Hand-over note: complete above-knee leg, after the visit to the orthopaedic workshop group

The customer runs a group of workshops that fit artificial legs to their own patients. They want a complete right leg, from thigh socket to foot, whose knee and ankle adjust to the walk together. Their wearers lose balance on ramps and when sitting down. They expect to fit 250 a year.

- Wearer up to 125 kg. The knee must resist 155 N m of bending and the ankle 190 N m. Each step puts 1,480 N on the heel and 1,350 N on the ball of the foot.
- The knee bends at least 115 degrees. The foot follows a slope by 5 degrees toe-down and 2.5 toe-up.
- After a trip the knee must be braked within 0.15 s. A flat battery must leave a leg that is safe to stand on.
- 24 hours on a charge, and a full charge within 8 hours from a 5 V phone charger.
- 3.5 kg at most, without shoe and sock.
- Under trousers: no more than 110 mm deep and 85 mm wide at the knee. Knee centre at most 510 mm above the sole for short wearers; tall ones should get the same leg.
- Worn outdoors from -10 °C, in rain and splashes. Not for swimming.

The foot is 26 cm long and goes into shoes with a 10 mm heel. The workshops' tools and spares fit the usual four-sided pyramid (17 mm across, four M8 set screws), the 30 mm shin tube, and socket plates with four M6 screws on a 36 mm square. Their fitters need 8 mm of fore-and-aft shift and 8 degrees of turn each way at the socket, and 6 degrees of tilt at the ankle.

We are a precision machine shop. We have no carbon lay-up, and no strong titanium.

## Design

**What has to brake, and when**

A 125 kg wearer weighs 1,230 N. The ball of a 26 cm foot lies about 130 mm ahead of the shin's axis, so toe-off puts 1,350 N × 0.13 m = 175 N m into everything between ankle and knee. At the joints I take the 155 and 190 N m of the brief.

The first question is whether motors should move the joints. At 10 J a stride and 3,000 strides a day they would use 8.3 Wh. A cell that fits in the knee, 8 × 42 × 30 mm, holds 1 Ah at 3.7 V, or 3.7 Wh. So the wearer supplies the walking power, and the motors only set valves. This also helps with a flat battery, since a valve stays where its gearhead leaves it.

For the knee I compare a rotary vane with a cylinder on a crank. A vane of 12 × 40 mm at a mean radius of 16 mm needs 155 N m / 7.7 cm³ = 200 bar, and its seals have corners. A cylinder seals with round rings. With a 24 mm bore and an 8 mm rod it has 402 mm². Its upper pin lies 30 mm behind the knee and its lower pivot 157 mm below, which gives a lever of 29.4 mm at the straight knee. 155 N m then makes 131 bar. A crank of 40 mm would lower the pressure, but adds about 12 mm to the 33 mm stroke, and twice that to the length, because I stack an air cylinder under the oil.

The rod passes through both ends of the oil room. If it ended at the piston, up to 50 mm² × 33 mm = 1.7 cm³ would have to go in and out of a reservoir at every step. As it is, a sprung tank of 1.2 cm³ only takes up the swell of the oil. The air, in a 26 mm bore, slows the shin as it swings back and throws it forward again; a stepper sets its needle to the walking speed.

The housing is milled from 7075-T6 and rated at 200 bar. Along the piston's travel the oil cylinder's thinnest wall, toward the tank, is 2.3 mm: 20 MPa × 12 / 2.3 gives about 104 MPa. A relief valve in the piston opens at 180 bar, so an overload bends the knee. Up to a bend of 100 degrees a second the pressure stays within 200 bar.

**Valves that small motors can turn**

Each bypass is a 5.5 mm rotary spool over a ball check valve. I grind and lap each spool to its own bore with 0.006 mm of play. At 200 bar the oil lifts the spool with 475 N. On a PTFE washer with a mean radius of 2.55 mm and a friction of 0.1, that takes 0.12 N m. The 10 mm gear motor gives 0.1 N m at 150 rpm; a 20:30 gear pair turns this into about 0.14 N m after losses, at 600 degrees a second. The valve reaches its stance setting, 60 degrees round, in 0.1 s. It goes there as soon as the shin swings forward, so a trip finds the knee already braked. Straightening has its own passage, set by hand with a lever, and a narrow port cushions its end.

**An ankle that gives on a ramp**

A fixed ankle with a springy foot would be lighter, but it can't lie flat on a slope. I use a short cylinder with a 30 mm bore and a 12 mm rod, 19 mm behind the ankle pin. 190 N m makes 10 kN, or 168 bar on 594 mm². The lower rod and its eye are one piece of hardened stainless steel 420; the thread relief, 8.6 mm across, sees 172 MPa. The piston travels 3 mm and stops on metal at both ends, at 6 degrees toe-down and 3 toe-up. Two servos of 0.1 N m set one valve for each direction. Opening a valve at 170 bar would take all of that torque, so the controller sets them between load peaks.

**The shin as frame**

The damper needs a shell round it that also carries the wearer. Milled from solid, this cradle means reaching well over 150 mm down beside a 3.4 mm wall. I have it cast in A356 with 1.5 degrees of draft, heat-treated to T6, and machine its seats, bores and threads. The damper's lower pins would press too hard on the casting, so they sit in 22 mm inserts of 7075.

The chassis, milled from 7075, swings between the cradle's cheeks on a 12 mm case-hardened axle in two needle bearings. Even if damper and wearer pushed the same way, each would carry (8.0 + 1.5) / 2 = 4.8 kN. Polyurethane pads stop the straight knee. At 130 degrees the chassis' lugs land on two bumpers 23 mm below the axis; 155 N m presses them with 6.7 kN.

Below the cradle a clamp takes the 30 mm tube, in 6061-T6 with a 2 mm wall. It sees 175 N m / 1,155 mm³ = 152 MPa at each toe-off. The alloy yields at about 275, but fatigue at the clamp's edge has yet to be worked out. A longer tube serves a taller wearer. Pyramids and tube receiver are hardened stainless steel.

**A foot without carbon**

The leaves are 42CrMo4, laser-cut, rolled, milled to a taper, hardened and shot-peened. The toe leaf goes from 7 to 1.5 mm. Where it is 6 mm thick and a slot leaves 43 mm of its width, toe-off gives 1,350 × 93 / 258 = 490 MPa with the load in the middle, and I expect up to 600 with it on one toe. The heel leaf sees a little over 500. A moulded TPU shell gives the foot its shape. The socket is printed in PA12, since each one has its own form, and steel sleeves carry its screws' clamping force so that creep doesn't loosen them.

**Wires, assembly and service**

The cell sits in the front knee pad and the main board in the rear cover. One cable runs down through the tube and the bored ankle pyramid to the ankle's board. It has a sealed plug and slack in the shin, so the ankle comes off without cutting anything. The damper's leads leave it within 65 mm of its lower pivot, where it swings less than at the top.

I build, fill and bleed damper and ankle on the bench. The damper goes into the cradle from above and is pinned, then come the stop bar, the chassis with its axle, socket, knee pad and covers. The ankle goes on last, before the foot shell. The side guards lie on tape and peel off for service.

**Against the request**

- Knee, 155 N m: met from straight to about 50 degrees, where it takes 170 of the relief valve's 180 bar, missed beyond. The crank nears dead centre at 91 degrees; at 60 the relief valve opens at 132 N m, and near 91 the oil holds nothing. A wearer who sits down feels the support fade. This is the price of the short damper, and it is too high for people who lose their balance when sitting down. Before release the crank's pin must start higher behind the knee and the damper grow longer, with a wider oil cylinder, so that the knee holds 155 N m until the wearer sits.
- Ankle, 190 N m: the oil holds it at 168 bar, with 16.8 × 15 / 4.4 = 57 MPa in the cylinder's thinnest wall. The two 8 mm pins in the foot's carrier fall short: 10 kN and more bend them with 900 to 1,000 MPa, against a yield of about 900, so they must be made thicker before release. The four M4 casing screws must still be worked out, and made thicker if they fall short too.
- Heel and toe loads: met by the leaves in one step, with 600 MPa against a yield of about 900; fatigue to be tested. They are stiff: I expect about 6 mm at the ball, a third of what carbon would give.
- Knee bend: met, 130 degrees, and 128 with the socket fully back and turned.
- Slopes: met, 6 and 3 degrees.
- Trip: met by the motor's speed, 0.1 s; to be confirmed on the leg.
- Flat battery: a capacitor turns the knee valve to stance and the gearhead holds it. To be tested.
- 24 hours: to be tested; boards and motors together may draw 42 mA on average, and the knee valve's motor alone takes up to 0.75 A × 0.2 s × 3,000 = 0.13 Ah a day.
- Charge: met with the leg switched off, 1 Ah / 0.15 A = 6.7 hours.
- Mass: missed. I estimate 4.0 kg, mostly because steel does the work of carbon and titanium, and a longer damper adds to it. At least 0.5 kg must come off before release, first by buying the toe leaf in carbon, since the steel one weighs about 0.4 kg and can't be thinned at 600 MPa, unless the workshops accept the extra weight.
- Size: met in depth and width, less than 100 mm deep and about 75 mm wide at the knee. Its centre now lies about 463 mm above the lowest point of the sole; the longer damper will raise it, and has 47 mm up to the limit, to be checked. Tall wearers get a longer tube.
- Alignment: met, with 10 mm, 10 degrees and 7 degrees.
- Spares and shoe: met. Pyramids, tube and socket plate have the given sizes, and the foot is about 260 mm long and set for a 10 mm heel.
- Cold: the knee's tank allows for oil from -15 °C, and the ankle has none; to be tested.
- Rain: a rubber skin and a bung keep splashes off the controls; to be tested. The boards' varnish isn't in the model yet, and the knee motor, bare at the back, needs a sealed cover. The cradle is open at the back, so the leg must not go under water.
- 250 a year: not shown; tooling for the casting and the foot shell has to be quoted.

The casting worries me most. With 155 N m on the full-bend stop I expect up to 240 MPa in the sharp corner of cheek and sill, which is about all that A356-T6 stands. It goes on the test rig first, but not before this corner has a radius and enough metal to keep the expected stress well below the alloy's yield strength. The model doesn't have any of these changes yet: it still has the short damper with its low crank pin and narrower oil cylinder, the sharp corner in the cradle, the 8 mm ankle pins and the full weight.

design.py (build123d, millimetres) builds the pieces and their assembly, and ends with product, the parts list, where each made piece names the folder of its shop programs. Its other words: bodies: what moves as one, the first standing still; joins: how the copies of a body hold; joints: a tree, each at 0 in the pose drawn; after: joints that move first; holds_by: the pair that keeps a setting, or hand, or load; lifted: off the floor for this move; stops: copies that meet at the end of a range; loops: pins that close a linkage; couples: gears, screws, belts and cables; springs: their two ends; cables: drawn only; order: each copy with the way it comes from, and how far; show: about six seconds of the product at work; stands: false if it is held, hung or bolted down; mounted: what a wall, door or bench holds; along: threaded on before the wire is fixed; slings: cloth or cord fast to two bodies; bends: pressed aside as the other moves; part_of: the larger machine; carries: the load of its use; yearly: how many are made in a year; spec: the ratings, loads, sizes and flows of such a product; turn: leaves its place by turning; drives: what moves each axis. Part 1 of 5:

FILE: design.py
"""Above-knee prosthetic limb with a linked hydraulic knee and ankle: a right leg, toes to -x."""

import math
from bisect import bisect
from functools import cache
from itertools import accumulate, zip_longest
from typing import NamedTuple

from build123d import *


# ---- Skeleton
KNEE_X, KNEE_Z = 2, 480  # the knee lies 2 behind the shin's axis
ANKLE_X, ANKLE_Z = -19, 82  # the ankle lies 19 ahead of it, under the sock
KNEE_BEND, TOE_DOWN, TOE_UP = 130, 6, 3
CRANK, PIVOT_DROP = 30, 157  # the damper's pins: behind the knee, and under it
TOP_SLIDE, TOP_TURN, ANKLE_TILT = (-2, 8), 10, 7  # alignment: the load line lies 0 to 10 ahead of the knee
DAMPER_LENGTH = math.hypot(KNEE_X + CRANK, PIVOT_DROP)
DAMPER_LEAN = math.degrees(math.atan2(KNEE_X + CRANK, PIVOT_DROP))
STROKE = DAMPER_LENGTH - (math.hypot(KNEE_X, PIVOT_DROP) - CRANK)

# ---- Fits
RUN, PRESS, FIRM, TIGHT, BOND, LEAD = 0.03, 0.02, 0.06, 0.08, 0.08, 0.3  # on the diameter; FIRM from 10 across, TIGHT for caps and expanded plugs; LEAD is the lead-in chamfer
COARSE = {2: 0.4, 3: 0.5, 4: 0.7, 5: 0.8, 6: 1, 8: 1.25}
DRILL_POINT, LEAST_RELIEF, REAMER_STOP = 140, 1.2, 0.6
SQUEEZED, SLIDING = 0.82, 0.87  # what is left of an O-ring's cord in its groove; the knee's pistons must slide lightly
GROOVE = 1.35  # a groove's width over the cord
SEAL_CONE, SEAL_LEAD = 60, 1  # the cone that leads a ring into its bore, and how much wider its mouth is
FLANGE_DOWEL, FLANGE_DOWEL_SEAT = (3, 8), 4  # it clocks the base clamp and the ankle's pyramid
BACK_UP = 1  # the width of a PTFE ring behind a sliding O-ring

# ---- Pyramid and receiver: the standard four-sided prosthetic pyramid with four M8 set screws
DOME_R, DOME_D, DOME_RIM = 20, 34, 0.7
PYRAMID_W, PYRAMID_D, PYRAMID_H, UNDERCUT = 17, 20, 10.5, 14
DOME_CENTRE = DOME_RIM - math.sqrt(DOME_R**2 - (DOME_D / 2) ** 2)
PYRAMID_NECK = DOME_CENTRE + math.sqrt(DOME_R**2 - (PYRAMID_D / 2) ** 2)
PYRAMID_TOP = PYRAMID_NECK + PYRAMID_H
RECEIVER_D, CUP_D, CAVITY_D, CAVITY_TOP = 39, 31, 26.5, 29.5  # heights count from the dome's centre
CUP_Z = math.sqrt(DOME_R**2 - (CUP_D / 2) ** 2)
SET_SCREW_L, SET_SCREW_DROP = 12, 5
TOP_BOLT, TOP_BOLT_SINK = (8, 30), 1
BASE_HOLLOW, PEG_D, PEG_H, SLOT_R = (24, 0.3), 5, 2, 4.3  # the top pyramid bears on its rim, and a peg in the chassis' slot ends its turn
PYRAMID_BASE, STUB_D, STUB_L, STUB_FILLET, CABLE_BORE = 5, 14, 2, 0.6, 7  # the ankle pyramid's base, pilot and cable way
BASE_SCREW, BASE_SCREWS, BASE_SCREW_R, BASE_GRIP, BASE_DOWEL_R = (5, 10), 6, 11, 4.5, 13.5  # class 12.9 at 8 N m: their 54 kN keep that base shut to 260 N m
ROOT_R, ROOT_RISE = 3.2, 2.2  # its faces run out in this radius, from so far over the dome

# ---- Socket: rows of height over the knee, front, back, inner side, outer side, fullness
SOCKET_ROWS = [(45, -32, 32, -32, 32, 2), (53, -42, 42, -45, 36, 2), (65, -56, 50, -59, 42, 2), (82, -72, 53, -71, 52, 2), (105, -83, 54, -79, 58, 2),
               (135, -80, 60, -86, 58, 2), (175, -72, 70, -95, 58, 2), (215, -65, 83, -104, 60, 2), (245, -63, 99, -115, 63, 2),
               (290, -68, 114, -120, 74, 2), (350, -72, 118, -118, 84, 2)]
SOCKET_WALL, SOCKET_FLOOR, SOCKET_BUILD_UP = 4, 15, (7, 7, 7, 5, 2)  # the wall grows inward by so much in the lowest rows, where the load enters
PLATE_SCREW, PLATE_SLEEVE = (6, 30), (6.4, 8, SOCKET_FLOOR)  # the screws clamp steel sleeves, which don't creep
BRIM = [(-140, 296), (-85, 290), (-20, 300), (45, 328), (110, 342)]  # across and high: low at the groin, high at the hip
ADAPTER_D, ADAPTER_R, ADAPTER_Z, PLATE_SQUARE = 69, 7, 35, 36  # the standard four-hole socket plate, M6 on a 36 square
ANCHOR_D, ANCHOR_T, ANCHOR_PILOT, ANCHOR_HOLLOW = 62, 8.5, 24, 21.5  # the plate screws end 1.5 under its top; the pilot is hollow for the top bolt's head
ANCHOR_SEAL_D, SHEET_T, SHEET_SQUEEZED = 61, 1, 0.85  # flat rubber seals
VALVE_AT, VALVE_TURN, VALVE_DIP = (-40, -77, 122), -24, 7  # where the valve's flange lies, and how it faces
VALVE_FLANGE, VALVE_RING, VALVE_H, VALVE_SHANK, VALVE_DEEP = 39, 35, 11, 30, 7
VALVE_THREAD, BUTTON_D, BUTTON_PUSH, POPPET_D, POPPET_STEM = 24, 24, 1.5, 11, 5
NOTCH_D, NOTCH_DEEP, NOTCH_ANGLE, GRIP_W, GRIP_H, GRIP_ANGLE = 4, 3, -25, 16, 2.5, 45
DRIVE_PIN, DRIVE_PIN_X, DRIVE_PIN_SEAT, BUTTON_AIR = (2.5, 10), 9, 5.5, 0.5  # two pins let the button screw the valve in and out, and stop it with an air gap left

# ---- Knee chassis, about the knee's axis
CHASSIS_TOP, CHASSIS_HALF, LUG_HALF, LUG_FROM = 20, 23.5, 18, 17
BOSS_R, LUG_R, NOSE_X, NOSE_R = 13.5, 10, -27, 14
STOP_AT, STOP_BAR, STOP_TIP, STOP_BAR_L, PAD_D = (-22, 2.9), 10, 9, 60, 13  # two pads on a hard bar stop the straight knee
BELLY_R = 60  # the chassis' underside is hollow, and stays clear of those pads at full bend
NUT_L, NUT_W, NUT_T, NUT_R, NUT_ROOF = 13, 18, 7, 4.5, 6
TICKS, TICK_PITCH, TICK_X, TICK_Y, TICK_L, TICK_DEEP = 7, 2, 2, -19.5, 4, 0.2
NEEDLE_BEARING_BORE = 12  # shaft diameter, inside the needles
NEEDLE_BEARING_OD = 16  # outside diameter, once pressed in
NEEDLE_BEARING_L = 10  # width
NEEDLE_BEARING_NEEDLE = 1.5  # needle diameter
NEEDLE_BEARING_N = 22  # needles
NEEDLE_BEARING_WALL = 0.5  # cup wall
AXLE_D, AXLE_L, THRUST_D, THRUST_T, THRUST_SINK = NEEDLE_BEARING_BORE, 63, 20, 1.5, 1  # in drawn cup needle bearings HK1210
CUP_SEAT = NEEDLE_BEARING_OD - 0.025  # R6, as drawn cups want in light metal
AXLE_RING, AXLE_RING_ROOM = (AXLE_D, 1.2), (14, 1.6)  # an O-ring at each end of each bearing: behind its shoulder, and in the thrust washer
PIN_D, PIN_L, BUSH_OD, CAP_D, CAP_T = 8, 2 * LUG_HALF + 0.1, 10, 14, 3
EYE_R, EYE_W, EYE_SHANK, EYE_GAP = 8, 12, 15, 0.3

# ---- Cradle, about the shin's axis at the knee's height: rows of height, front, back, half width, fullness
CRADLE_ROWS = [(-212, -23, 23, 23, 2), (-204, -26.5, 27.5, 26, 2.1), (-190, -30.5, 33, 28.5, 2.2), (-160, -35, 38, 31, 2.3), (-130, -38.5, 41, 33.5, 2.3),
               (-100, -40.5, 42, 34.5, 2.3), (-50, -41, 46, 35, 2.3), (0, -41, 50, 35, 2.3), (24, -40, 49, 33, 2.3)]
CRADLE_WALL, CRADLE_BOTTOM, CRADLE_FLOOR = 3.4, CRADLE_ROWS[0][0], -195
CHEEK_Y, CHEEK_TOP, CHEEK_FRONT, SILL_Z = CHASSIS_HALF - THRUST_SINK + THRUST_T + 0.1, 16, -27, -15
SCOOP = [(20, -3), (15.5, -22), (14.5, -45), (18, -68), (27, -88), (36, -101), (54, -112)]  # the rear opening's edge
PIVOT_BOSS_D, PIVOT_BOSS_Y, PIVOT_END_Y, PIVOT_CAP_D = 30, 21.5, 30.5, 11.5
PIVOT_D, PIVOT_HEAD, PIVOT_BUSH_OD, PIVOT_PEG = 10, (12, 1), 12, (6, 2.5)  # the pin, and its cap's peg
INSERT_D, INSERT_STEP, INSERT_GRIP = 22, (23, 27), 0.03  # it spreads the pin's load in the casting: 120 MPa at its edge at 200 bar
INSERT_CROWN, INSERT_ARCH, INSERT_SLOPE = 31.3, 55, 4.8  # its face lies flush with the cradle's skin
PIVOT_RIB_W = 20
PIVOT_RIB = [(24.5, CRADLE_FLOOR - 1), (40, CRADLE_FLOOR - 1), (40, -115), (31, -115), (24.5, -142), (22, -160), (22, -173), (24.5, -185)]  # it leads the damper's thrust into the floor
BUMPER_T, BUMPER_H, BUMPER_W, CROSS_RIB = 3, 14, 10, (1.5, 23)  # at full bend the chassis' lugs land on two bumpers, 23 under the knee; the rib behind them has a ledge and a height
RIB_ARM, CHEEK_WEB_Y = [(10, 33), (-12, 23), (-22, 22)], CHEEK_Y + 1  # the rib's arms run back along both walls, and webs join them to the cheeks
BUMPER_Y, BUMPER_SEAT_Y, BUMPER_SEAT_R, CAP_RELIEF = 10.5, 14.5, 5.2, (-21.5, 17.5)  # their seat widens backward for the pin's caps
CLAMP_SCREW, CLAMP_PITCH, CLAMP_HEAD, CLAMP_KEY = (24, 17.5), 1.5, (29.6, 4), (17, 8)  # hollow for the bus; at 120 N m its 33 kN keep the base clamp's face shut to 230 N m
CLAMP_DOWEL_Y, STEPPER_ROOM = 17.5, (36, 5)
GAUGE_X, GAUGE_Z, GAUGE_PAD = 24.5, -191, (15, 11)
CLIP_AT, CLIP_D, CLIP_Y = (-17, -10), 4, 30.4  # the knee pad's catches
WINDOW_Z, WINDOW_W, WINDOW_H = -149, 35, 59  # for the controls
EARS, EAR_D, EAR_LUG_X = ((38.5, -116), (31, -182)), 11, 32.5  # seats of the control cover

# ---- Knee cap: a front pad and two side guards
CAP_ROWS = [(-150, -38.5, 41.5, 34.3, 2.3), (-130, -41, 43.3, 35.8, 2.3), (-100, -43, 44.3, 36.8, 2.3), (-50, -43.3, 48.3, 37.5, 2.3), (-24, -43.5, 50.5, 37.6, 2.45),
            (-8, -46, 52, 37.6, 2.5), (6, -48, 52, 37.5, 2.4), (15, -47.5, 51, 36.5, 2.4), (21, -44, 48, 34, 2.4), (24, -38, 43, 30, 2.4)]
CAP_EDGE = [(-60, -21), (-40, -19), (-27, -17), (-14, -18), (-4, -32), (4, -51), (11, -73), (18, -99), (27, -125), (36, -143)]  # its lower edge
CAP_SEAM, SEAM_GAP = [(-25, 30), (-22.5, 22), (-17.5, 13), (-11, 3), (-8, -11), (-7, -34)], 0.4
CAP_GAP, CAP_LIP, CONTROL_WALL = 0.12, 2, 2
ADAPTER_ROOM = 2  # a hollow in the pad's top edge stays so far from the socket adapter when that is slid fully forward
CELL, CELL_X, CELL_Z, LID_T, LID_HALF = (8, 42, 30), -32.4, 1, 1, 27.5  # lithium cell 803040 in the pad, behind a lid
CELL_ARCH = 1.3  # the bay's front is arched, so that the cell may swell and the pad may give under a kneeling wearer
BOARD_T, BOARD_CORNER, BOARD_HOLE, KNEE_BOARD, BOARD_X, BOARD_LEAN = 1.6, 2, 2.4, (32, 54), 25.2, 6
BOARD_POSTS, BUTTONS, KEY_WINDOW, LAMP, LAMP_D = ((0, 23.5), (0, -23.5)), ((-5, 15), (5, 15)), 7, (6, 22), 2.5  # on the board
PORT, SWITCH, WELL, WELL_AT, WELL_OVER = (0, -16), (0, -9), (16, 20), (0, -10.7), 5  # charging socket and on/off switch in a well that takes a fingertip
KEY_H, KEY_SKIN, KEY_SKIN_AT, BUNG, BUNG_Z, RUBBER_R = 9.5, (21, 16, 0.5), (0, 17), (18, 22, 3), 10, 3  # a skin of translucent rubber over keys and lamp, and a bung in the well
KEY_GAP = 0.3  # under the skin

# ---- Base clamp and shin tube (the standard 30 mm pylon)
CLAMP_D, CLAMP_FLARE, CLAMP_L, FLARE_L = 38, 44, 52, 18
TUBE_D, TUBE_WALL, TUBE_Z, TUBE_L = 30, 2, 215, 43
CLAMP_BORE = TUBE_D + 0.06  # the anodised tube slides and turns in it by hand until the pinch bolt is tightened
PINCH_X, PINCH_Z, PINCH_R, PINCH_HALF, SLIT_W, SLIT_L, SAW_D = 25, 6, 5, 8, 1.5, 22, 50
NECK_D, PLUG_L, PLUG_BORE, PLUG_FILLET = 31, 24, 20, 1  # the receiver's neck, and its plug in the tube

# ---- Valves: one bore, seat, ball, spring and cage for all
SPOOL_D, SPOOL_HEAD, STEM_D, STEM_FLATS, PORT_D, PORT_END, PASSAGE_D = 5.5, 7, 3, 2, 2.6, 3, 4.5
SPOOL_PLAY = 0.006  # each spool is ground and lapped to its own honed bore
KNEE_ORIFICE, ANKLE_ORIFICE, ANKLE_PORT_D = 2.4, 1.2, 2
KNEE_TAIL, ANKLE_TAIL, TAIL_SAW = (0.6, 0.7, 52), (0.4, 0.5, 58), 6  # a tapering groove trails each spool's port: its width, first depth and angle
SPOOL_RING, SPOOL_RING_DROP, VALVE_TURNS = (3.7, 1), 2.2, 90
BALL_D, BALL_LIFT, SEAT_D, SEAT_T = 4, 1.2, 5.2, 3
CHECK_WIRE, CHECK_OD, CHECK_FITTED, CHECK_FREE = 0.25, 3.3, 3.9, 4.3
CAGE_BORE, CAGE_FLOOR, CAGE_SLOT, CAGE_FOOT = 3.4, 0.6, 1.5, 1
ON_SEAT, ON_SPRING, ON_CAGE = (math.sqrt(BALL_D**2 - d**2) / 2 for d in (PORT_D, CHECK_OD - 2 * CHECK_WIRE, CAGE_BORE))
CHECK_L = ON_SEAT + ON_SPRING + CHECK_FITTED + CAGE_FLOOR
CAGE_H = CHECK_L - ON_SEAT - BALL_LIFT - ON_CAGE
FILL_SCREW, FILL_RING, FILL_WAY_D = (3, 6), (3.2, 6, 1), 2
OIL_PLUG, PLUG_STEP = (4, 4), 1.5  # expander plugs close the oil's cross drillings; each is set on a step so far from the spool's bore
AIR_PLUG, AIR_WAY_PLUG, CUP_WALL = (3, 2), (6, 3), 0.4  # cup plugs, pressed in with sealant up to a step, close the air's
MOTOR_D, MOTOR_L, NOSE_D, NOSE_PITCH, NOSE_L, SHAFT_D, SHAFT_L, SHAFT_FLATS = 10, 32, 8, 0.75, 3, 2.5, 5.5, 1.5
GEARHEAD_L, KNEE_MOTOR_L, KNEE_GEARHEAD_L = 12, 44, 16
STEPPER_D, STEPPER_L, STEPPER_NOSE, NEEDLE_D, NEEDLE_SEAT, NEEDLE_LIFT = 15, 11, 5, 4, 1.5, 1

# ---- Knee damper, along its axis from the lower pivot
ROD_D, OIL_BORE, AIR_BORE, BARREL_R, PISTON_CORD = 8, 24, 26, 16, 2
HOUSING_TOP, OIL_TOP, OIL_PISTON_T, AIR_PISTON_T, MID_WALL = 104, 91.5, 10, 12, 8.5
TOP_GAP, END_GAP = 2, 0.8  # over and under the pistons: they stay free until the stop pads are squeezed flat
OIL_FLOOR = round(OIL_TOP - OIL_PISTON_T - STROKE - TOP_GAP - END_GAP, 1)
AIR_TOP = OIL_FLOOR - MID_WALL
AIR_FLOOR = round(AIR_TOP - AIR_PISTON_T - STROKE - TOP_GAP - END_GAP, 1)
AIR_CAP_L, AIR_CAP_FLANGE, GALLERY_DROP, FINE_THREAD = 18, 1.5, 5.6, 5.3
HOUSING_BOTTOM, RIB_STEP = AIR_FLOOR - AIR_CAP_L, OIL_FLOOR - 3.5
VALVE_Y, VALVE_RIB_R, TRUNNION_Y, TRUNNION_HALF, TRUNNION_L, HOUSING_FILLET = 19, 6.5, 20.5, 8, 6, 8.5
AIR_WAY_X, AIR_WAY_D, AIR_RIB_X, AIR_RIB_R, AIR_RIB_END = -19.1, 5, -19.5, 5, AIR_FLOOR - 12.5
WAIST, SENSOR, SENSOR_X = (9, 36), (1.6, 8, 40), 15.4  # flats on the barrel's sides; the piston sensor spans the whole stroke, on a flat at the back
BEND_PORT, OPEN_PORT, CUSHION_PORT, CUSHION_D = OIL_TOP - PORT_D / 2, OIL_TOP - TOP_GAP - 3.3, OIL_TOP - 1, 0.8
CUSHION_GROOVE = (4.5, 1)  # round the straightening valve, so that the end cushion stays open at every setting
ROD_RING, GUIDE_OD, GUIDE_L, GUIDE_SINK = (8, 1.8), 11.1, 4, 7.2
PISTON_WASHER, PISTON_RECESS = (16.6, 1.5), 19  # steel, under the rod's shoulder
# The relief valve in the oil piston opens at 180 bar, and passes a bend of 100 degrees a second at 200
RELIEF_X, RELIEF_SEAT, RELIEF_BORE, RELIEF_FLOOR, RELIEF_HEAD, RELIEF_STEM, RELIEF_LIFT = 7.2, 1, 3.4, 1.5, (3.2, 1.6), 1.6, 0.3
RELIEF_WIRE, RELIEF_OD, RELIEF_FREE = 0.5, 2.8, 6.75
# The oil's tank in the housing's front rib: a sprung piston holds 1 to 3 bar over 1.2 cm3, which is the swell from -15 to 90 C and a reserve
TANK_X, TANK_D, TANK_RIB_R, TANK_FLOOR, TANK_TOP, TANK_STROKE, TANK_FILL = -18.3, 8, 5.3, 38.5, 84.5, 24, 10
TANK_RING, TANK_PISTON_T, TANK_STEM, TANK_WIRE, TANK_OD, TANK_FREE = (5.3, 1.5), 6, 5, 0.7, 7.2, 50
TANK_LAND, TANK_BLEED, TANK_WAIST = 5.3, 0.02, (7, 7.5)  # oil creeps in past the plug's land, 0.04 cm3/s at 30 bar, and comes back freely through a check valve
WINDOW_SAW, WINDOW_BITE = (14, 1), 0.5  # tank and end cushion open into the cylinder's top by slots, sawn from within
PLATE_T, GLAND_FLANGE, GLAND_FLANGE_T, GLAND_FILL, PLATE_DOWEL, DOWEL_D = 3, 29, 2, (0, -7.6), (-5.5, -15), 2.5
SPOOL_COLLAR, SPOOL_WASHER = 1.5, (3.2, 7, 0.5)
MODULE, PINION_TEETH, GEAR_TEETH, GEAR_T, GEAR_BACKLASH, MOTOR_ANGLE = 0.5, 20, 30, 3, 0.05, -6
HOME_PIN, HOME_R, HOME_SLOT = (2, 8), 4.6, 2.5  # a pin in the gear's curved slot ends the valve's turn: at each start the motor finds its zero there
LEVER_TURN, LEVER_TIP = -55, (-5, 4, 1.8)  # the straightening valve's lever has the same slot, so far round, and a tip for a finger
GEAR_Z = HOUSING_TOP + PLATE_T + SHAFT_L - GEAR_T
GEAR_CENTRES = MODULE * (PINION_TEETH + GEAR_TEETH) / 2
MOTOR_AT = (GEAR_CENTRES * math.cos(math.radians(MOTOR_ANGLE)), VALVE_Y + GEAR_CENTRES * math.sin(math.radians(MOTOR_ANGLE)))
HOOD_WALL, HOOD_GAP, HOOD_H, HOOD_LUG, HOOD_SCREW = 0.9, 0.3, 6.8, 5.2, (19, 9.5)
AIR_CHECK_X, PISTON_MAGNET, MAGNET = 7.5, (8, 3), (4, 2)  # the piston's magnet lies on the axis, so that its turn doesn't matter

# ---- Ankle, about the rod's pin
BODY_BOTTOM, BODY_TOP, BODY_FRONT, KNUCKLE_R, KNUCKLE_HALF = 14, 55, (-29.5, -23), 9, 10
ANKLE_BORE, ANKLE_ROD, ANKLE_FLOOR, ANKLE_PISTON_T, RIM_PLAY, ROCKING_PLAY = 30, 12, 24, 8, 0.06, 0.1  # the piston rocks by 0.2 degrees
ANKLE_EYE_W, ANKLE_STUD, ANKLE_STUD_L, PISTON_KEY = 15, 10, 10, (5, 3.5)
ANKLE_PISTON_Z = ANKLE_FLOOR - ANKLE_X * math.sin(math.radians(TOE_UP))  # it meets the floor at full toe-up
ANKLE_ROOF = ANKLE_PISTON_Z + ANKLE_PISTON_T - ANKLE_X * math.sin(math.radians(TOE_DOWN))  # and the cap at full toe-down
ANKLE_RING, ANKLE_RING_OD, ANKLE_RING_Z, ANKLE_CAP_THREAD, ANKLE_CAP_D, ANKLE_CAP_FLANGE = (ANKLE_ROD, 1.8), ANKLE_ROD + 3, (21, 40), 33, 36, 1.5
ANKLE_FILL = (-11, 0)  # its 3 cm3 of oil swell by less than the seals give
SERVO_X, SERVO_Y, ANKLE_PORT, SERVO_HEAD, SERVO_FLOAT, BODY_REAR = 22.5, 5.6, 39.5, 5.8, 0.2, 34
SERVO_PIN, SERVO_NECK, SERVO_NOTCH = (2.5, 24), 2.5, (1.4, 4.4)  # one pin through a notch in both valves keeps them in, and ends their turn for the servos' zero
SPOT_FACE_D, SPOT_FACE_Y = 5, 18  # two spot faces in the body's slanted sides lie flush with that pin's ends
CASING_SCREWS, CASING_SCREW_R, CASING_SCREW_L = ((-15, 15.5), (12, 19)), 4.7, 45
FLANGE_T, CASING_CEILING, CASING_ROOF, CASING_TOP, CASING_WALL, CASING_FILLET = 11, 95.5, 102, 110, 2.3, 5
FLANGE_SKIN = 0.8  # what stays over the casing screws' blind holes
WIRE_WAY, WIRE_WAY_D, GUIDE_TUBE_L, GUIDE_TUBE_WALL = (18.5, 12.3), 4, 42, 0.5  # the tube lets the bus' board plug through
BUS_D, BUS_SEAL_L, BUS_SEAL_GRIP, BUS_PLUG, BUS_PLUG_Z = 2.4, 7, 0.9, (8, 24), 238  # the bus is sealed in the tube, and parts at a plug in the shin
ANKLE_BOARD, ANKLE_BOARD_X, ANKLE_BOARD_Z, ANKLE_BOARD_HOLES = (26, 38), 11, 75.5, ((0, 15), (0, -15))
ANGLE_SENSOR_X, ACCELEROMETER_X, ACCELEROMETER = 27, -16, (8.9, 2.5)
COVER_ROWS = [(66, -24, 34.5, 24, 2.4), (92, -22, 33.5, 23, 2.4), (103, -21.5, 33, 22, 2.4), (109, -21.3, 30, 21.6, 2.25), (113, -21.1, 24, 21.2, 2.1), (118, -21, 21, 21, 2), (128, -21, 21, 21, 2)]
COVER_WALL, COVER_GRIP, COVER_WEB, KEY_HOLE = 1.5, 0.6, CASING_TOP - PYRAMID_BASE + LEAD, 8.5

# ---- Foot, size 26, about the rod's pin
CARRIER_HALF, KEEL_HALF, CARRIER_REAR, POCKET_FLOOR = LUG_HALF, 8, 59, -10.5
SEAT_Z, SEAT_SLOPE, SEAT_FRONT, TOE_BOLT_X = -5, 8, -14, 42
# A leaf runs from its bolt: its upper face as (length, radius), bending down or, if negative, up; its thickness at distances from the bolt
TOE_RUN, TOE_TAPER = [(57, 0), (32, 90), (25, 0), (102, -165), (12, 0)], [(60, 7), (80, 6), (106, 5.7), (135, 4.1), (170, 3.6), (200, 2.4), (228, 1.5)]
HEEL_RUN, HEEL_TAPER = [(24, 0), (15, 120), (10, 0), (21, -120), (33, 0)], [(27, 6), (45, 4.4), (65, 3.3), (85, 2.3), (103, 2)]
TOE_T, TOE_HALF, TOE_ROOT, TOE_TIP_R, KEEL_SLOT, TOE_SPLIT = TOE_TAPER[0][1], 30, 14, 20, (36, 105), (176, 3)  # the split's start and half width
HEEL_T, HEEL_HALF, HEEL_ROOT, HEEL_TIP_R, HEEL_SEAT, HEEL_FRONT = HEEL_TAPER[0][1], 21, 10, 18, -38.5, -50
HEEL_BOLT_X, HEEL_PAD, HEEL_PAD_X = HEEL_FRONT + HEEL_ROOT, (32, 8), 46
KEEL_WINDOW = [(-29.5, -26, 4.5), (-20.5, -26, 4.5)]
# Rows of height over the sole, toe, heel, half width, fullness at the toe and at the heel, widest line
SHELL_ROWS = [(-1, -180, 68, 37, 2.6, 3, -110), (5, -185, 73, 42, 2.5, 3, -110), (12, -187, 75, 43, 2.4, 3, -110), (20, -180, 75, 42.5, 2.15, 2.9, -100),
              (27, -160, 74.5, 40.5, 1.95, 2.8, -80), (36, -124, 73, 38, 1.8, 2.7, -52), (46, -88, 71, 35, 1.8, 2.7, -25), (56, -56, 68, 31, 1.9, 2.7, 0)]
SHELL_WALL, SOLE_Z, HEEL_RISE = 2.8, 26.2, 2.8  # the sole's height under the shin, and its slope for a heel height of 10
SHELL_RIB, SHELL_PLAY, TOE_LIP, HEEL_LIP, END_RIB_Y, TOE_RIBS, HEEL_RIBS = 2.5, 0.2, 14, 7, 8, (-150, -135, -120), (10, 25, 40)  # lips over both springs' tips, ribs round them

# ---- Sock and trainer
SOCK_ROWS = [(85, -44, 62, 28.5, 2.5), (91, -37, 57, 28, 2.6), (97, -34.5, 46, 27.5, 2.7), (106, -33, 38.5, 27, 2.8), (135, -27.7, 36.3, 26, 2.8), (143, -28, 38, 27.5, 2.7), (157, -26.5, 37.5, 27, 2.6)]
UPPER_ROWS = [(0, -192, 81, 48, 2.6, 3, -110), (12, -195, 82, 49.5, 2.45, 3, -110), (24, -188, 81.5, 48.5, 2.15, 2.9, -95), (34, -166, 80, 46, 1.95, 2.8, -68), (46, -128, 78, 43, 1.8, 2.7, -38),
              (60, -90, 74, 39.5, 1.8, 2.7, -10), (76, -60, 70, 36, 2, 2.6, 4), (92, -46, 67, 34, 2.2, 2.5, 10), (110, -38, 65, 33, 2.2, 2.5, 12)]
SOLE_ROWS = [(0, -188, 80, 48, 2.6, 3.2, -110), (6, -197, 85, 52, 2.6, 3.2, -110), (16, -200, 86, 52, 2.6, 3.2, -110), (34, -194, 82, 49, 2.6, 3, -110)]
SOCK_WALL, UPPER_WALL, COLLAR_H, COLLAR_PAD = 1.5, 4.5, 14, 2
TOP_LINE = [(-70, 108), (-40, 103), (-28, 86), (-14, 69), (6, 61), (30, 60), (54, 64), (74, 67), (100, 66)]
HEEL_LOOP, HEEL_LOOP_W = [(74.5, 57, 2), (75, 75, 5.5)], 14
LACE_D, LACE_HALF, LACE_ROWS = 3.5, 16, (39, 46, 53, 60, 67, 75, 84)
OVERLAY_T, EYESTAY_X, EYESTAY_Y, HEEL_COUNTER = 1.2, (-152, -20), (11, 25), [(-60, 4), (-30, 18), (-2, 21), (25, 15), (48, 17), (62, 28), (67, 60)]
EYELET_D, SPARE_EYELET, VENT_D, VENTS, VENT_AT, VENT_PITCH = 4, (-32, 71), 1.5, 6, (-27, 53), (5.8, -2.8)
TONGUE_GAP, SOLE_GROOVE = [(-31, 81, 0.8), (-27, 100, 1.5)], (-6, -4.5, 1)  # the groove's heights and depth
CUFF_RIBS, CUFF_RIB_D, CUFF_RIB_Z = 56, 1.6, (111, 140)


# ---- Sketches, turned shapes and holes
UP, DOWN, BACK, FORE, OUT, IN = (0, 0, 1), (0, 0, -1), (1, 0, 0), (-1, 0, 0), (0, 1, 0), (0, -1, 0)
UPRIGHT = Plane((0, 0, 0), x_dir=UP, z_dir=OUT)  # for lofts that run upward
SIDES = (1, -1)


def belt(circles, plane=Plane.XY):
    """The outline that runs counterclockwise round circles (x, y, r): a negative r is a hollow, none a sharp corner."""
    circles = [(Vector(c[0], c[1]), c[2] if len(c) > 2 else 0) for c in circles]
    runs = []
    for (a, ra), (b, rb) in zip(circles, circles[1:] + circles[:1]):
        heading = math.atan2((b - a).Y, (b - a).X) + math.asin(max(-1, min(1, (ra - rb) / (b - a).length)))
        right = Vector(math.sin(heading), -math.cos(heading))
        runs.append((a + right * ra, b + right * rb, Vector(-right.Y, right.X)))
    edges = []
    for (start, end, way), following in zip(runs, runs[1:] + runs[:1]):
        if (end - start).length > 1e-4:
            edges.append(Edge.make_line(start, end))
        if (following[0] - end).length > 1e-4:
            edges.append(Edge.make_tangent_arc(end, way, following[0]))
    return plane * Face(Wire(edges))


def rounded_box(centre, length, width, r, plane=Plane.XY):
    return belt([(centre[0] + a * (length / 2 - r), centre[1] + b * (width / 2 - r), r) for a, b in ((1, 1), (-1, 1), (-1, -1), (1, -1))], plane)


def both_sides(half):
    """Circles of the +y half, from back to front, and their mirror images."""
    return [*half, *((x, -y, *r) for x, y, *r in reversed(half) if y)]


def curved(points, corners, plane=Plane.XZ):
    """A smooth curve through points, closed by straight lines through corners."""
    rest = [points[-1], *corners, points[0]]
    return plane * Face(Wire([Edge.make_spline([Vector(p) for p in points]), *(Edge.make_line(a, b) for a, b in zip(rest, rest[1:]))]))


def half_section(points):
    """Half a section through (radius, height) points; a third number is the radius of the arc that ends there."""
    points = [(0, points[0][1]), *points, (0, points[-1][1])]
    edges = []
    for a, b in zip(points, points[1:] + points[:1]):
        p, q = Vector(a[0], 0, a[1]), Vector(b[0], 0, b[1])
        if len(b) > 2:
            sag = math.copysign(abs(b[2]) - math.sqrt(b[2] ** 2 - (q - p).length ** 2 / 4), b[2])
            edges.append(Edge.make_three_point_arc(p, (p + q) / 2 + Vector((q - p).Z, 0, -(q - p).X).normalized() * sag, q))
        elif (q - p).length > 1e-6:
            edges.append(Edge.make_line(p, q))
    return Face(Wire(edges))


class Hole(NamedTuple):
    """One cut from the mouth `at`: drill, flat (bottom), ream, bore, tap, sink (90 degrees) or cone (a seal's lead-in)."""
    kind: str
    at: tuple
    along: tuple
    d: float
    depth: float
    pitch: float = 0


class Turned(NamedTuple):
    """Outline from bottom to top, holes on the axis, a bored recess from one end, inner grooves (d, from, to) and outer threads (d, pitch, from, to)."""
    outside: list
    holes: list = []
    recess: list = []
    grooves: list = []
    threads: list = []


def sunk(at, along, d, lead=LEAD):
    return [Hole("sink", at, along, d + 2 * lead, d / 2 + lead)] if lead else []


def coned(at, along, bore):
    d = bore + SEAL_LEAD
    return [Hole("cone", at, along, d, d / 2 / math.tan(math.radians(SEAL_CONE / 2)))]


def drilled(at, along, d, depth, lead=0, kind="drill"):
    return [Hole(kind, at, along, d, depth), *sunk(at, along, d, lead)]


def reamed(at, along, d, depth, lead=LEAD, kind="drill"):
    return [Hole(kind, at, along, round(d - 0.2, 1), depth + REAMER_STOP), *sunk(at, along, d, lead), Hole("ream", at, along, d, depth)]


def bored(at, along, d, depth, lead=LEAD):
    return [Hole("flat", at, along, round(d - 0.5, 1), depth), *sunk(at, along, d, lead), Hole("bore", at, along, d, depth)]


def tapped(at, along, d, depth, pitch=0, kind="drill", core=0):
    pitch = pitch or COARSE[d]
    return [Hole(kind, at, along, round(d - pitch, 2), core or depth + 1.6 * pitch), Hole("tap", at, along, d, depth, pitch)]


def drill(holes):
    """Cuts holes into the piece that is being built."""
    for hole in holes:
        r = hole.d / 2
        point = r / math.tan(math.radians(DRILL_POINT / 2)) if hole.kind == "drill" else 0
        outline = {"sink": [(r + 0.5, -0.5), (max(r - 5.5, 0), min(r, 5.5))], "cone": [(r, 0), (0, hole.depth)]}.get(hole.kind, [(r, 0), (r, hole.depth), (0, hole.depth + point)])
        add(Plane(hole.at, z_dir=hole.along).location * Solid.revolve(half_section(outline), 360, Axis.Z), mode=Mode.SUBTRACT)


def turn(shape):
    """Revolves a turned shape into the piece that is being built."""
    revolve(half_section(shape.outside), Axis.Z)
    if shape.recess:
        revolve(half_section(shape.recess), Axis.Z, mode=Mode.SUBTRACT)
    for d, z0, z1 in shape.grooves:
        revolve(half_section([(d / 2, z0), (d / 2, z1)]), Axis.Z, mode=Mode.SUBTRACT)
    drill(shape.holes)


def bar(d, z0, z1, low=LEAD, high=LEAD):
    """A length of one diameter with chamfered ends."""
    return [*([(d / 2 - low, z0)] if low else []), (d / 2, z0 + low), (d / 2, z1 - high), *([(d / 2 - high, z1)] if high else [])]


def groove(d, root, middle, width):
    return [(d / 2, middle - width / 2), (root / 2, middle - width / 2), (root / 2, middle + width / 2), (d / 2, middle + width / 2)]


def ring_groove(d, bore, middle, cord, left=SQUEEZED):
    """The groove of an O-ring that seals in that bore."""
    return groove(d, bore - 2 * left * cord, middle, round(GROOVE * cord, 1))


def stud(d, pitch, shoulder, tip, r=0.0):
    """A threaded end with its relief and chamfer, from bottom to top; one that points up may have its relief rounded by r."""
    way, root = math.copysign(1, tip - shoulder), d / 2 - 0.7 * pitch
    relief = shoulder + way * max(1.5 * pitch, LEAST_RELIEF)
    floor = [(root + r, shoulder), (root, shoulder + r, -r), (root, relief - r), (root + r, relief, -r)] if r else [(root, shoulder), (root, relief)]
    return [*floor, (d / 2, relief), (d / 2, tip - way * 0.7 * pitch), (root, tip)][:: int(way)]


def thread(d, pitch, shoulder, tip):
    return (d, pitch, tip, shoulder + math.copysign(max(1.5 * pitch, LEAST_RELIEF), tip - shoulder))


def block(x0, x1, y0, y1, z0, z1):
    return Solid.make_box(x1 - x0, y1 - y0, z1 - z0, Plane((x0, y0, z0)))


def rod_at(at, along, d, length):
    return Solid.make_cylinder(d / 2, length, Plane(at, z_dir=along))


def across(face, half=120):
    """A side outline drawn out to both sides."""
    return Solid.extrude(Pos(0, -half, 0) * face, Vector(0, 2 * half, 0))


def facing(at, along):
    return Plane(at, z_dir=along).location


def teeth(count):
    """Involute teeth, the first on +x."""
    pitch_r = MODULE * count / 2
    base, root, tip = pitch_r * math.cos(math.radians(20)), pitch_r - 1.25 * MODULE, pitch_r + MODULE
    involute = lambda r: math.tan(a := math.acos(min(1, base / r))) - a
    half = lambda r: (math.pi * MODULE / 2 - GEAR_BACKLASH) / (2 * pitch_r) + involute(pitch_r) - involute(r) + 0.2 * MODULE / root * (r == root)
    radii = [root + (tip - root) * k / 4 for k in range(5)]
    edges = []
    for k in range(count):
        flank = lambda side, n=k: [Vector(r, 0).rotate(Axis.Z, math.degrees(2 * math.pi * n / count + side * half(r))) for r in radii]
        rising, falling = flank(-1), flank(1)[::-1]
        edges += [Edge.make_spline(rising), Edge.make_line(rising[-1], falling[0]), Edge.make_spline(falling), Edge.make_line(falling[-1], flank(-1, k + 1)[0])]
    return Face(Wire(edges))


# ---- Sculpted bodies
def section(x, y0, y1, z0, z1, n, mid, slope, side):
    """The outline across X at x: y0 to y1 wide at height mid, z0 to z1 high. n: 2 an ellipse, 3 full, 6 nearly square; (above, below) if they differ. Both halves lean in from mid by slope, the draft."""
    y, half, edges = (y0 + y1) / 2, (y1 - y0) / 2, []
    for high, power in zip((z1 - mid, z0 - mid), n if isinstance(n, tuple) else (n, n)):
        if abs(high) < 1e-6:
            edges.append(Edge.make_line((x, y1, mid), (x, y0, mid)))
            continue
        lean = min(slope * abs(high), 0.6 * half)
        turns = [k * math.pi / 400 for k in range(401)]
        rise = [abs(math.sin(t)) ** (2 / power) if 0 < k < 400 else 0 for k, t in enumerate(turns)]
        fine = [Vector(x, y + (half - lean * r) * math.copysign(abs(math.cos(t)) ** (2 / power), math.cos(t)), mid + high * r) for t, r in zip(turns, rise)]
        run = [0, *accumulate((b - a).length for a, b in zip(fine, fine[1:]))]
        spots = [(bisect(run, s := run[-1] * k / 12) - 1, s) for k in range(1, 12)]
        points = [fine[0], *(fine[i] + (fine[i + 1] - fine[i]) * ((s - run[i]) / (run[i + 1] - run[i])) for i, s in spots), fine[-1]]
        ways = [Vector(0, -lean, way * high).normalized() * (run[-1] / 12) for way in (1, -1)]
        edges.append(Edge.make_spline(points, ways, parameters=list(range(13)), scale=False))
    return Wire([edges[side < 0], Edge.make_line((x, y0, mid), (x, y1, mid))] if side else edges)


def rounded(s, depth, how):
    """Rows that close the end s over depth: a "dome", a barrel about "y" or "z" (which narrows at its tip, for draft), or "flat" with an edge of that radius."""
    x, y0, y1, z0, z1, n, mid = s
    y, out = (y0 + y1) / 2, []
    for f in (0.12, 0.2, 0.3, 0.4, 0.5, 0.6, 0.7, 0.8, 0.87, 0.93, 0.97, 0.99, 1):
        fy, fz = {"dome": (f, f), "y": (1, f), "z": (f, 1 - (1 - f) ** 4 * 1.3), "flat": (1, 1)}[how]
        edge = abs(depth) * (1 - f) * (how == "flat")
        out.append((x + depth * (1 - math.sqrt(1 - f * f)), y + (y0 - y) * fy + edge, y + (y1 - y) * fy - edge, mid + (z0 - mid) * fz + edge, mid + (z1 - mid) * fz - edge, n, mid))
    return out


def even(rows):
    """Rows at even steps, on curves that pass through the given ones and never overshoot them: a loft through uneven sections bulges."""
    flat = [(*r[:5], *(r[5] if isinstance(r[5], tuple) else (r[5], r[5])), r[6]) for r in rows]
    steps = [math.hypot(b[0] - a[0], max(abs(v - u) for u, v in zip(a[1:5], b[1:5]))) for a, b in zip(flat, flat[1:])]
    rates = [[(v - u) / h for u, v in zip(a, b)] for a, b, h in zip(flat, flat[1:], steps)]
    slopes = [rates[0], *([2 * p * q / (p + q) if p * q > 0 else 0 for p, q in zip(a, b)] for a, b in zip(rates, rates[1:])), rates[-1]]
    out, count = [], min(max(round(sum(steps) / 10), 18), 32)
    for i in range(count):
        s, k = i * sum(steps) / (count - 1), 0
        while k < len(steps) - 1 and s > steps[k]:
            s, k = s - steps[k], k + 1
        t, h = s / steps[k], steps[k]
        r = [(1 + 2 * t) * (1 - t) ** 2 * a + t * (1 - t) ** 2 * h * p + t * t * (3 - 2 * t) * b + t * t * (t - 1) * h * q for a, b, p, q in zip(flat[k], flat[k + 1], slopes[k], slopes[k + 1])]
        out.append((*r[:5], (r[5], r[6]), r[7]))
    return out


def laid(rows, wall, start, end, past):
    rows = [(*r[:5], r[5] if len(r) > 5 else 2.5, r[6] if len(r) > 6 else (r[3] + r[4]) / 2) for r in rows]
    if wall:
        slope = lambda k, i: (rows[min(k + 1, len(rows) - 1)][i] - rows[max(k - 1, 0)][i]) / (rows[min(k + 1, len(rows) - 1)][0] - rows[max(k - 1, 0)][0])
        rows = [(r[0], *(r[i] + wall * math.hypot(1, slope(k, i)) * (1 if i % 2 else -1) for i in range(1, 5)), *r[5:]) for k, r in enumerate(rows)]
    for way, how in ((1, start), (-1, end)):
        first, rest = (rows[0], rows[1:]) if way > 0 else (rows[-1], rows[-2::-1])
        first = (first[0] + way * (wall if how else -past * bool(wall)), *first[1:])
        rows = ((rounded(first, way * max(how[0] - wall, 1), how[1]) if how else [first]) + rest)[::way]
    return even(rows)


def body(rows, wall=0.0, start=None, end=None, side=0, past=1.0, draft=1.5, at=Plane.XY):
    """A smooth solid along X through rows (x, y0, y1, z0, z1, n, mid); n and mid may be left off; mid = z0 (a flat bottom) is for solid bodies with square or dome ends only.
    start, end: (depth, "dome", "y", "z" or "flat") closes that end inside the first or last x, round or with an edge radius, and the next row lies further in than depth; None cuts it square and leaves it open.
    With wall: the room inside, which runs past an open end. side: 1 or -1 gives only what lies above or below mid; a room then reaches 1 past it, so that a half shell is the one less the other. at: where X, Y and Z lie."""
    rows = [(*r[:6], r[6] - side * bool(wall)) for r in laid(rows, wall, start, end, past)]
    near = [(rows[max(k - 1, 0)], rows[min(k + 1, len(rows) - 1)]) for k in range(len(rows))]
    steep = [min(math.hypot(1, max(abs(b[1] - a[1]), abs(b[2] - a[2])) / (b[0] - a[0])), 4) for a, b in near]
    return Solid.make_loft([at * section(*r, math.tan(math.radians(draft)) * s, side) for r, s in zip(rows, steep)])


def upright(rows, wall=0.0, past=1.0, draft=0.0):
    """A body that stands on rows of height, front, back, half width and fullness."""
    return body([(z, x0, x1, -half, half, n, 0) for z, x0, x1, half, n in rows], wall, past=past, draft=draft, at=UPRIGHT)


# ---- Socket, its valve and its adapter
VALVE_PLACE = Pos(VALVE_AT) * Rot(0, 0, VALVE_TURN) * Rot(90 + VALVE_DIP, 0, 0)
SOCKET_Z = SOCKET_ROWS[0][0]
PLATE_HOLES = [(a * PLATE_SQUARE / 2, b * PLATE_SQUARE / 2) for a in SIDES for b in SIDES]


def make_socket():
    rows = [(*row, (row[3] + row[4]) / 2) for row in SOCKET_ROWS]
    inner = [(z, x0 + more, x1 - more, y0 + more, y1 - more, *rest) for (z, x0, x1, y0, y1, *rest), more in zip_longest(rows, SOCKET_BUILD_UP, fillvalue=0)]
    floor = SOCKET_Z + SOCKET_FLOOR
    with BuildPart() as socket:
        add(body(rows, draft=0, at=UPRIGHT))
        add(body(inner, SOCKET_WALL, draft=0, at=UPRIGHT) & block(-200, 200, -200, 200, floor + ANCHOR_T, 400), mode=Mode.SUBTRACT)
        add(rod_at((0, 0, floor), UP, ANCHOR_D + 0.4, 2 * ANCHOR_T), mode=Mode.SUBTRACT)
        add(Solid.extrude(Pos(-150, 0, 0) * curved(BRIM, [(BRIM[-1][0], 400), (BRIM[0][0], 400)], Plane.YZ), Vector(300, 0, 0)), mode=Mode.SUBTRACT)
        add(VALVE_PLACE * Solid.revolve(half_section([(VALVE_FLANGE / 2 - 2, -VALVE_DEEP), (VALVE_FLANGE / 2 + 2.5, -VALVE_DEEP + 2), (VALVE_FLANGE / 2, 0)]), 360, Axis.Z))
        add(VALVE_PLACE * rod_at((0, 0, 0), UP, VALVE_FLANGE + 0.6, 12), mode=Mode.SUBTRACT)
        add(VALVE_PLACE * rod_at((0, 0, 1), DOWN, VALVE_SHANK + 0.4, 2 * VALVE_DEEP), mode=Mode.SUBTRACT)
        drill([Hole("flat", (x, y, SOCKET_Z - 1), UP, d, SOCKET_FLOOR + 2) for (x, y), d in [*((at, PLATE_SLEEVE[1] + 0.3) for at in PLATE_HOLES), ((0, 0), ANCHOR_PILOT + 0.4)]])
    return socket.part


ANCHOR = Turned([*bar(ANCHOR_PILOT, -SOCKET_FLOOR - 1.5, 0, high=0), *bar(ANCHOR_D, 0, ANCHOR_T)], drilled((0, 0, -SOCKET_FLOOR - 1.5), UP, ANCHOR_HOLLOW, SOCKET_FLOOR, kind="flat"))
ANCHOR_HOLES = [h for x, y in PLATE_HOLES for h in tapped((x, y, ANCHOR_T), DOWN, 6, ANCHOR_T + 2)]


def make_socket_anchor():
    with BuildPart() as anchor:
        turn(ANCHOR)
        drill(ANCHOR_HOLES)
    return anchor.part


def make_anchor_seal():  # it keeps the suction from leaking through the screws' holes
    with BuildPart() as seal:
        with BuildSketch():
            Circle(ANCHOR_SEAL_D / 2)
        extrude(amount=SHEET_T)
    return seal.part


VALVE_TOP = VALVE_H - 5

BODY_Z, VALVE_FLOOR = VALVE_TOP - 10, VALVE_TOP - 6.5  # the valve body's underside, and the floor that its spring stands on
VALVE_GASKET = (18.5, VALVE_THREAD - 1.4, SHEET_T)
VALVE_SEAT = Turned([*bar(VALVE_SHANK, -VALVE_DEEP, 0, high=0), *bar(VALVE_FLANGE, 0, 2, 0, 0.8), *bar(VALVE_RING, 2, VALVE_H, 0, 1)],
                    drilled((0, 0, VALVE_H), DOWN, VALVE_GASKET[0], VALVE_H + VALVE_DEEP + 1, kind="flat") + tapped((0, 0, VALVE_TOP), DOWN, VALVE_THREAD, 9.2, 1, "flat", VALVE_TOP - BODY_Z + SHEET_SQUEEZED),
                    [(VALVE_THREAD / 2 - 0.5, VALVE_TOP - 1), (BUTTON_D / 2 + 0.5, VALVE_TOP), (BUTTON_D / 2 + 0.5, VALVE_H - 0.8), (BUTTON_D / 2 + 1.3, VALVE_H)])
SEAT_NOTCHES = [Hole("flat", tuple(Vector(side * VALVE_RING / 2, 0, VALVE_H).rotate(Axis.Z, NOTCH_ANGLE)), DOWN, NOTCH_D, NOTCH_DEEP) for side in SIDES]  # for a hook spanner
VALVE_BODY = Turned([*bar(VALVE_THREAD - 1.4, BODY_Z, 0, high=0), *bar(VALVE_THREAD, 0, VALVE_TOP, 0.7)],
                    drilled((0, 0, VALVE_TOP), DOWN, POPPET_STEM + 0.2, VALVE_TOP - BODY_Z + 1) + drilled((0, 0, VALVE_TOP), DOWN, 13, VALVE_TOP - VALVE_FLOOR, kind="flat"), threads=[(VALVE_THREAD, 1, 0, VALVE_TOP)])
VALVE_HOLES = [h for side in SIDES for h in drilled((0, side * 3.9, VALVE_FLOOR), DOWN, 1.2, VALVE_FLOOR - BODY_Z + 1)
               + drilled((side * DRIVE_PIN_X, 0, VALVE_TOP), DOWN, DRIVE_PIN[0] - 0.05, DRIVE_PIN_SEAT)]  # air ways, drive pins
BUTTON_Z, BUTTON_BOSS = VALVE_TOP + BUTTON_PUSH + BUTTON_AIR, VALVE_TOP - 2.7
POPPET = Turned([*bar(POPPET_D + 1, BODY_Z - SHEET_SQUEEZED - 1.5, BODY_Z - SHEET_SQUEEZED, high=0), *bar(POPPET_STEM, BODY_Z - SHEET_SQUEEZED, BUTTON_BOSS, 0, 0), *stud(3, 0.5, BUTTON_BOSS, BUTTON_Z + 2.7)],
                threads=[thread(3, 0.5, BUTTON_BOSS, BUTTON_Z + 2.7)])
BUTTON_TOP = VALVE_H + GRIP_H
BUTTON = Turned([*bar(9, BUTTON_BOSS, BUTTON_Z, high=0), *bar(BUTTON_D, BUTTON_Z, BUTTON_TOP, high=1.5)], tapped((0, 0, BUTTON_BOSS), UP, 3, BUTTON_Z + 3.5 - BUTTON_BOSS, kind="flat"))
BUTTON_HOLES = [h for side in SIDES for h in drilled((side * DRIVE_PIN_X, 0, BUTTON_Z), UP, DRIVE_PIN[0] + 0.3, DRIVE_PIN[1] - DRIVE_PIN_SEAT - BUTTON_AIR, kind="flat")]


def make_valve_seat():
    with BuildPart() as seat:
        turn(VALVE_SEAT)
        drill(SEAT_NOTCHES)
    return seat.part


def make_valve_body():
    with BuildPart() as valve:
        turn(VALVE_BODY)
        drill(VALVE_HOLES)
    return valve.part


def make_valve_gasket():  # soft, so that fingers squeeze it
    return make_sleeve(*VALVE_GASKET)


def make_valve_poppet():
    with BuildPart() as poppet:
        turn(POPPET)
    return poppet.part


def make_valve_button():
    with BuildPart() as button:
        turn(BUTTON)
        drill(BUTTON_HOLES)
        with PolarLocations(0, 2):
            add(block(-BUTTON_D, BUTTON_D, GRIP_W / 2, BUTTON_D, VALVE_H, BUTTON_TOP), mode=Mode.SUBTRACT)
    return button.part


BUTTON_SPRING = (0.9, 11.5, BUTTON_Z - VALVE_FLOOR, 15)  # wire, outside, fitted and free length: 10 N, three times what the suction pulls


def make_button_spring():
    wire, outside, fitted, _ = BUTTON_SPRING
    return make_sleeve(outside - 2 * wire, outside, fitted)


def set_screw_tips():
    """Where the four set screws bear on a pyramid's faces, from the dome's centre, and the way that each backs out."""
    slope = math.radians(UNDERCUT)
    tip = Vector(PYRAMID_W / 2 - SET_SCREW_DROP * math.tan(slope), 0, PYRAMID_TOP - DOME_CENTRE - SET_SCREW_DROP)
    return [(tip.rotate(Axis.Z, angle), Vector(math.cos(slope), 0, -math.sin(slope)).rotate(Axis.Z, angle)) for angle in (0, 90, 180, 270)]


SET_SCREW_HOLES = [h for tip, way in set_screw_tips() for h in tapped(tuple(tip + way * 14), tuple(-way), 8, 12.5, core=14)]
CUP = [(CUP_D / 2, CUP_Z), (CAVITY_D / 2, math.sqrt(DOME_R**2 - (CAVITY_D / 2) ** 2), DOME_R), (CAVITY_D / 2, CAVITY_TOP - 1), (CAVITY_D / 2 - 1, CAVITY_TOP)]
TOP_CENTRE = CHASSIS_TOP + DOME_CENTRE
DISC_Z, DISC_TOP = ADAPTER_Z - TOP_CENTRE, SOCKET_Z - TOP_CENTRE
ADAPTER = Turned([*bar(RECEIVER_D, CUP_Z, DISC_Z, 1, 0), (ADAPTER_D / 2 - ADAPTER_R, DISC_Z), (ADAPTER_D / 2, DISC_Z + ADAPTER_R, ADAPTER_R), (ADAPTER_D / 2, DISC_TOP - 0.5), (ADAPTER_D / 2 - 0.5, DISC_TOP)],
                 reamed((0, 0, DISC_TOP), DOWN, ANCHOR_PILOT + 0.1, DISC_TOP - CAVITY_TOP + 1, kind="flat"), CUP)
ADAPTER_HOLES = [h for x, y in PLATE_HOLES for h in drilled((x, y, DISC_Z), UP, 6.6, DISC_TOP - DISC_Z + 1) + drilled((x, y, DISC_Z), UP, 11, 2, kind="flat")]


def make_socket_adapter():
    with BuildPart() as adapter:
        turn(ADAPTER)
        drill(ADAPTER_HOLES + SET_SCREW_HOLES)
    return adapter.part


DOME = [(DOME_D / 2, 0), (DOME_D / 2, DOME_RIM), (PYRAMID_D / 2, PYRAMID_NECK, DOME_R), *bar(PYRAMID_D, PYRAMID_NECK, PYRAMID_TOP, 0, 0.5)[1:]]
TOP_PYRAMID = Turned(DOME, drilled((0, 0, PYRAMID_TOP), DOWN, TOP_BOLT[0] + 0.3, PYRAMID_TOP + PEG_H + 1) + drilled((0, 0, PYRAMID_TOP), DOWN, 13.4, TOP_BOLT_SINK, kind="flat"))
PEG_X = (SLOT_R - PEG_D / 2) / math.sin(math.radians(TOP_TURN))
STUB_END, STUB_R = -PYRAMID_BASE - STUB_L, (STUB_D - 0.15) / 2
ANKLE_PYRAMID = Turned([*bar(2 * STUB_R, STUB_END, -PYRAMID_BASE - STUB_FILLET, high=0), (STUB_R + STUB_FILLET, -PYRAMID_BASE, -STUB_FILLET), *bar(DOME_D, -PYRAMID_BASE, 0, high=0)[:2], *DOME[1:]],
                       drilled((0, 0, PYRAMID_TOP), DOWN, CABLE_BORE + 0.15, PYRAMID_TOP - STUB_END + 1, LEAD))
BASE_PLACES = [tuple(Vector(0, BASE_SCREW_R).rotate(Axis.Z, 360 * k / BASE_SCREWS))[:2] for k in range(BASE_SCREWS)]
BASE_HOLES = [*(h for x, y in BASE_PLACES for h in tapped((x, y, -PYRAMID_BASE), UP, BASE_SCREW[0], BASE_SCREW[1] - BASE_GRIP + 1.3)),
              *drilled((BASE_DOWEL_R, 0, -PYRAMID_BASE), UP, FLANGE_DOWEL[0] + 0.15, FLANGE_DOWEL[1] - FLANGE_DOWEL_SEAT + 0.5)]
NECK_HALF = PYRAMID_W / 2 - PYRAMID_H * math.tan(math.radians(UNDERCUT))
ROOT_AT = Vector(NECK_HALF + ROOT_RISE * math.tan(math.radians(UNDERCUT)), PYRAMID_NECK + ROOT_RISE) + Vector(ROOT_R, 0).rotate(Axis.Z, -UNDERCUT)
SHARP_FLANK = [(NECK_HALF, PYRAMID_NECK), (DOME_D, PYRAMID_NECK), (DOME_D, PYRAMID_TOP), (PYRAMID_W / 2, PYRAMID_TOP)]
ROUND_FLANK = [(ROOT_AT.X, ROOT_AT.Y, ROOT_R), (DOME_D, ROOT_AT.Y - ROOT_R), *SHARP_FLANK[2:]]


def pyramid_faces(flank):
    """Cuts the four undercut faces into the piece that is being built."""
    with PolarLocations(0, 4):
        add(across(belt(flank, Plane.XZ), DOME_D), mode=Mode.SUBTRACT)


def make_top_pyramid():
    with BuildPart() as pyramid:
        turn(TOP_PYRAMID)
        add(rod_at((0, 0, 0), UP, *BASE_HOLLOW), mode=Mode.SUBTRACT)
        add(rod_at((PEG_X, 0, -PEG_H), UP, PEG_D, PEG_H + 1))
        pyramid_faces(SHARP_FLANK)
    return pyramid.part


def make_ankle_pyramid():
    with BuildPart() as pyramid:
        turn(ANKLE_PYRAMID)
        pyramid_faces(ROUND_FLANK)
        drill(BASE_HOLES)
    return pyramid.part


# ---- Knee
NOSE_LIP = (NOSE_X + 1, STOP_AT[1] + math.sqrt((PAD_D / 2 + 1) ** 2 - (NOSE_X + 1 - STOP_AT[0]) ** 2), 1)  # the nose cups the pads, so that they bear on 400 mm2
BELLY_X = ((BOSS_R + BELLY_R) ** 2 - (LUG_R + BELLY_R) ** 2 + CRANK**2) / (2 * CRANK)
BELLY = (BELLY_X, -math.sqrt((BOSS_R + BELLY_R) ** 2 - BELLY_X**2), -BELLY_R)
CHASSIS_SIDE = [(0, 0, BOSS_R), BELLY, (CRANK, 0, LUG_R), (23.5, CHASSIS_TOP - 4, 4), (NOSE_X + 3, CHASSIS_TOP - 3, 3), NOSE_LIP, (*STOP_AT, -PAD_D / 2)]
BOLT_FROM, BOLT_TO = (-KNEE_X - s for s in reversed(TOP_SLIDE))  # the top bolt's travel in the chassis
BOLT_SLOT, FORK = [(BOLT_FROM, 0, SLOT_R), (BOLT_TO, 0, SLOT_R)], [(x, 0, EYE_W / 2 + EYE_GAP) for x in (CRANK - EYE_R, CRANK + LUG_R + 4)]
PEG_SLOT, PEG_SLOT_DEEP = [BOLT_SLOT[0], (BOLT_TO + PEG_X - 1, 0, SLOT_R)], PEG_H + 0.3
TICK_PLACES = [(TICK_X + k * TICK_PITCH, TICK_Y) for k in range(TICKS)]
THRUST_Y = CHASSIS_HALF - THRUST_SINK
CUP_SHOULDER = THRUST_Y - LEAD - NEEDLE_BEARING_L
CHASSIS_HOLES = [*reamed((0, CUP_SHOULDER, 0), IN, AXLE_D + 0.3, 2 * CUP_SHOULDER, 0), *reamed((CRANK, LUG_HALF, 0), IN, PIN_D, 2 * LUG_HALF + 1), *sunk((CRANK, -LUG_HALF, 0), OUT, PIN_D)]
for side in SIDES:
    inward = (0, -side, 0)
    CHASSIS_HOLES += drilled((0, side * CHASSIS_HALF, 0), inward, THRUST_D + 0.1, THRUST_SINK, kind="flat") + bored((0, side * THRUST_Y, 0), inward, CUP_SEAT, THRUST_Y - CUP_SHOULDER)
    CHASSIS_HOLES += drilled((0, side * CUP_SHOULDER, 0), inward, *AXLE_RING_ROOM, kind="flat")


def chassis_plan(more=0.0):
    return both_sides([(50, CHASSIS_HALF + more), (NOSE_X + NOSE_R, CHASSIS_HALF - NOSE_R, NOSE_R + more)])


def nut_pocket():
    return rounded_box(((BOLT_FROM + BOLT_TO) / 2, 0), BOLT_TO - BOLT_FROM + NUT_L, NUT_W + 0.2, NUT_R, Plane.XY.offset(CHASSIS_TOP - NUT_ROOF))
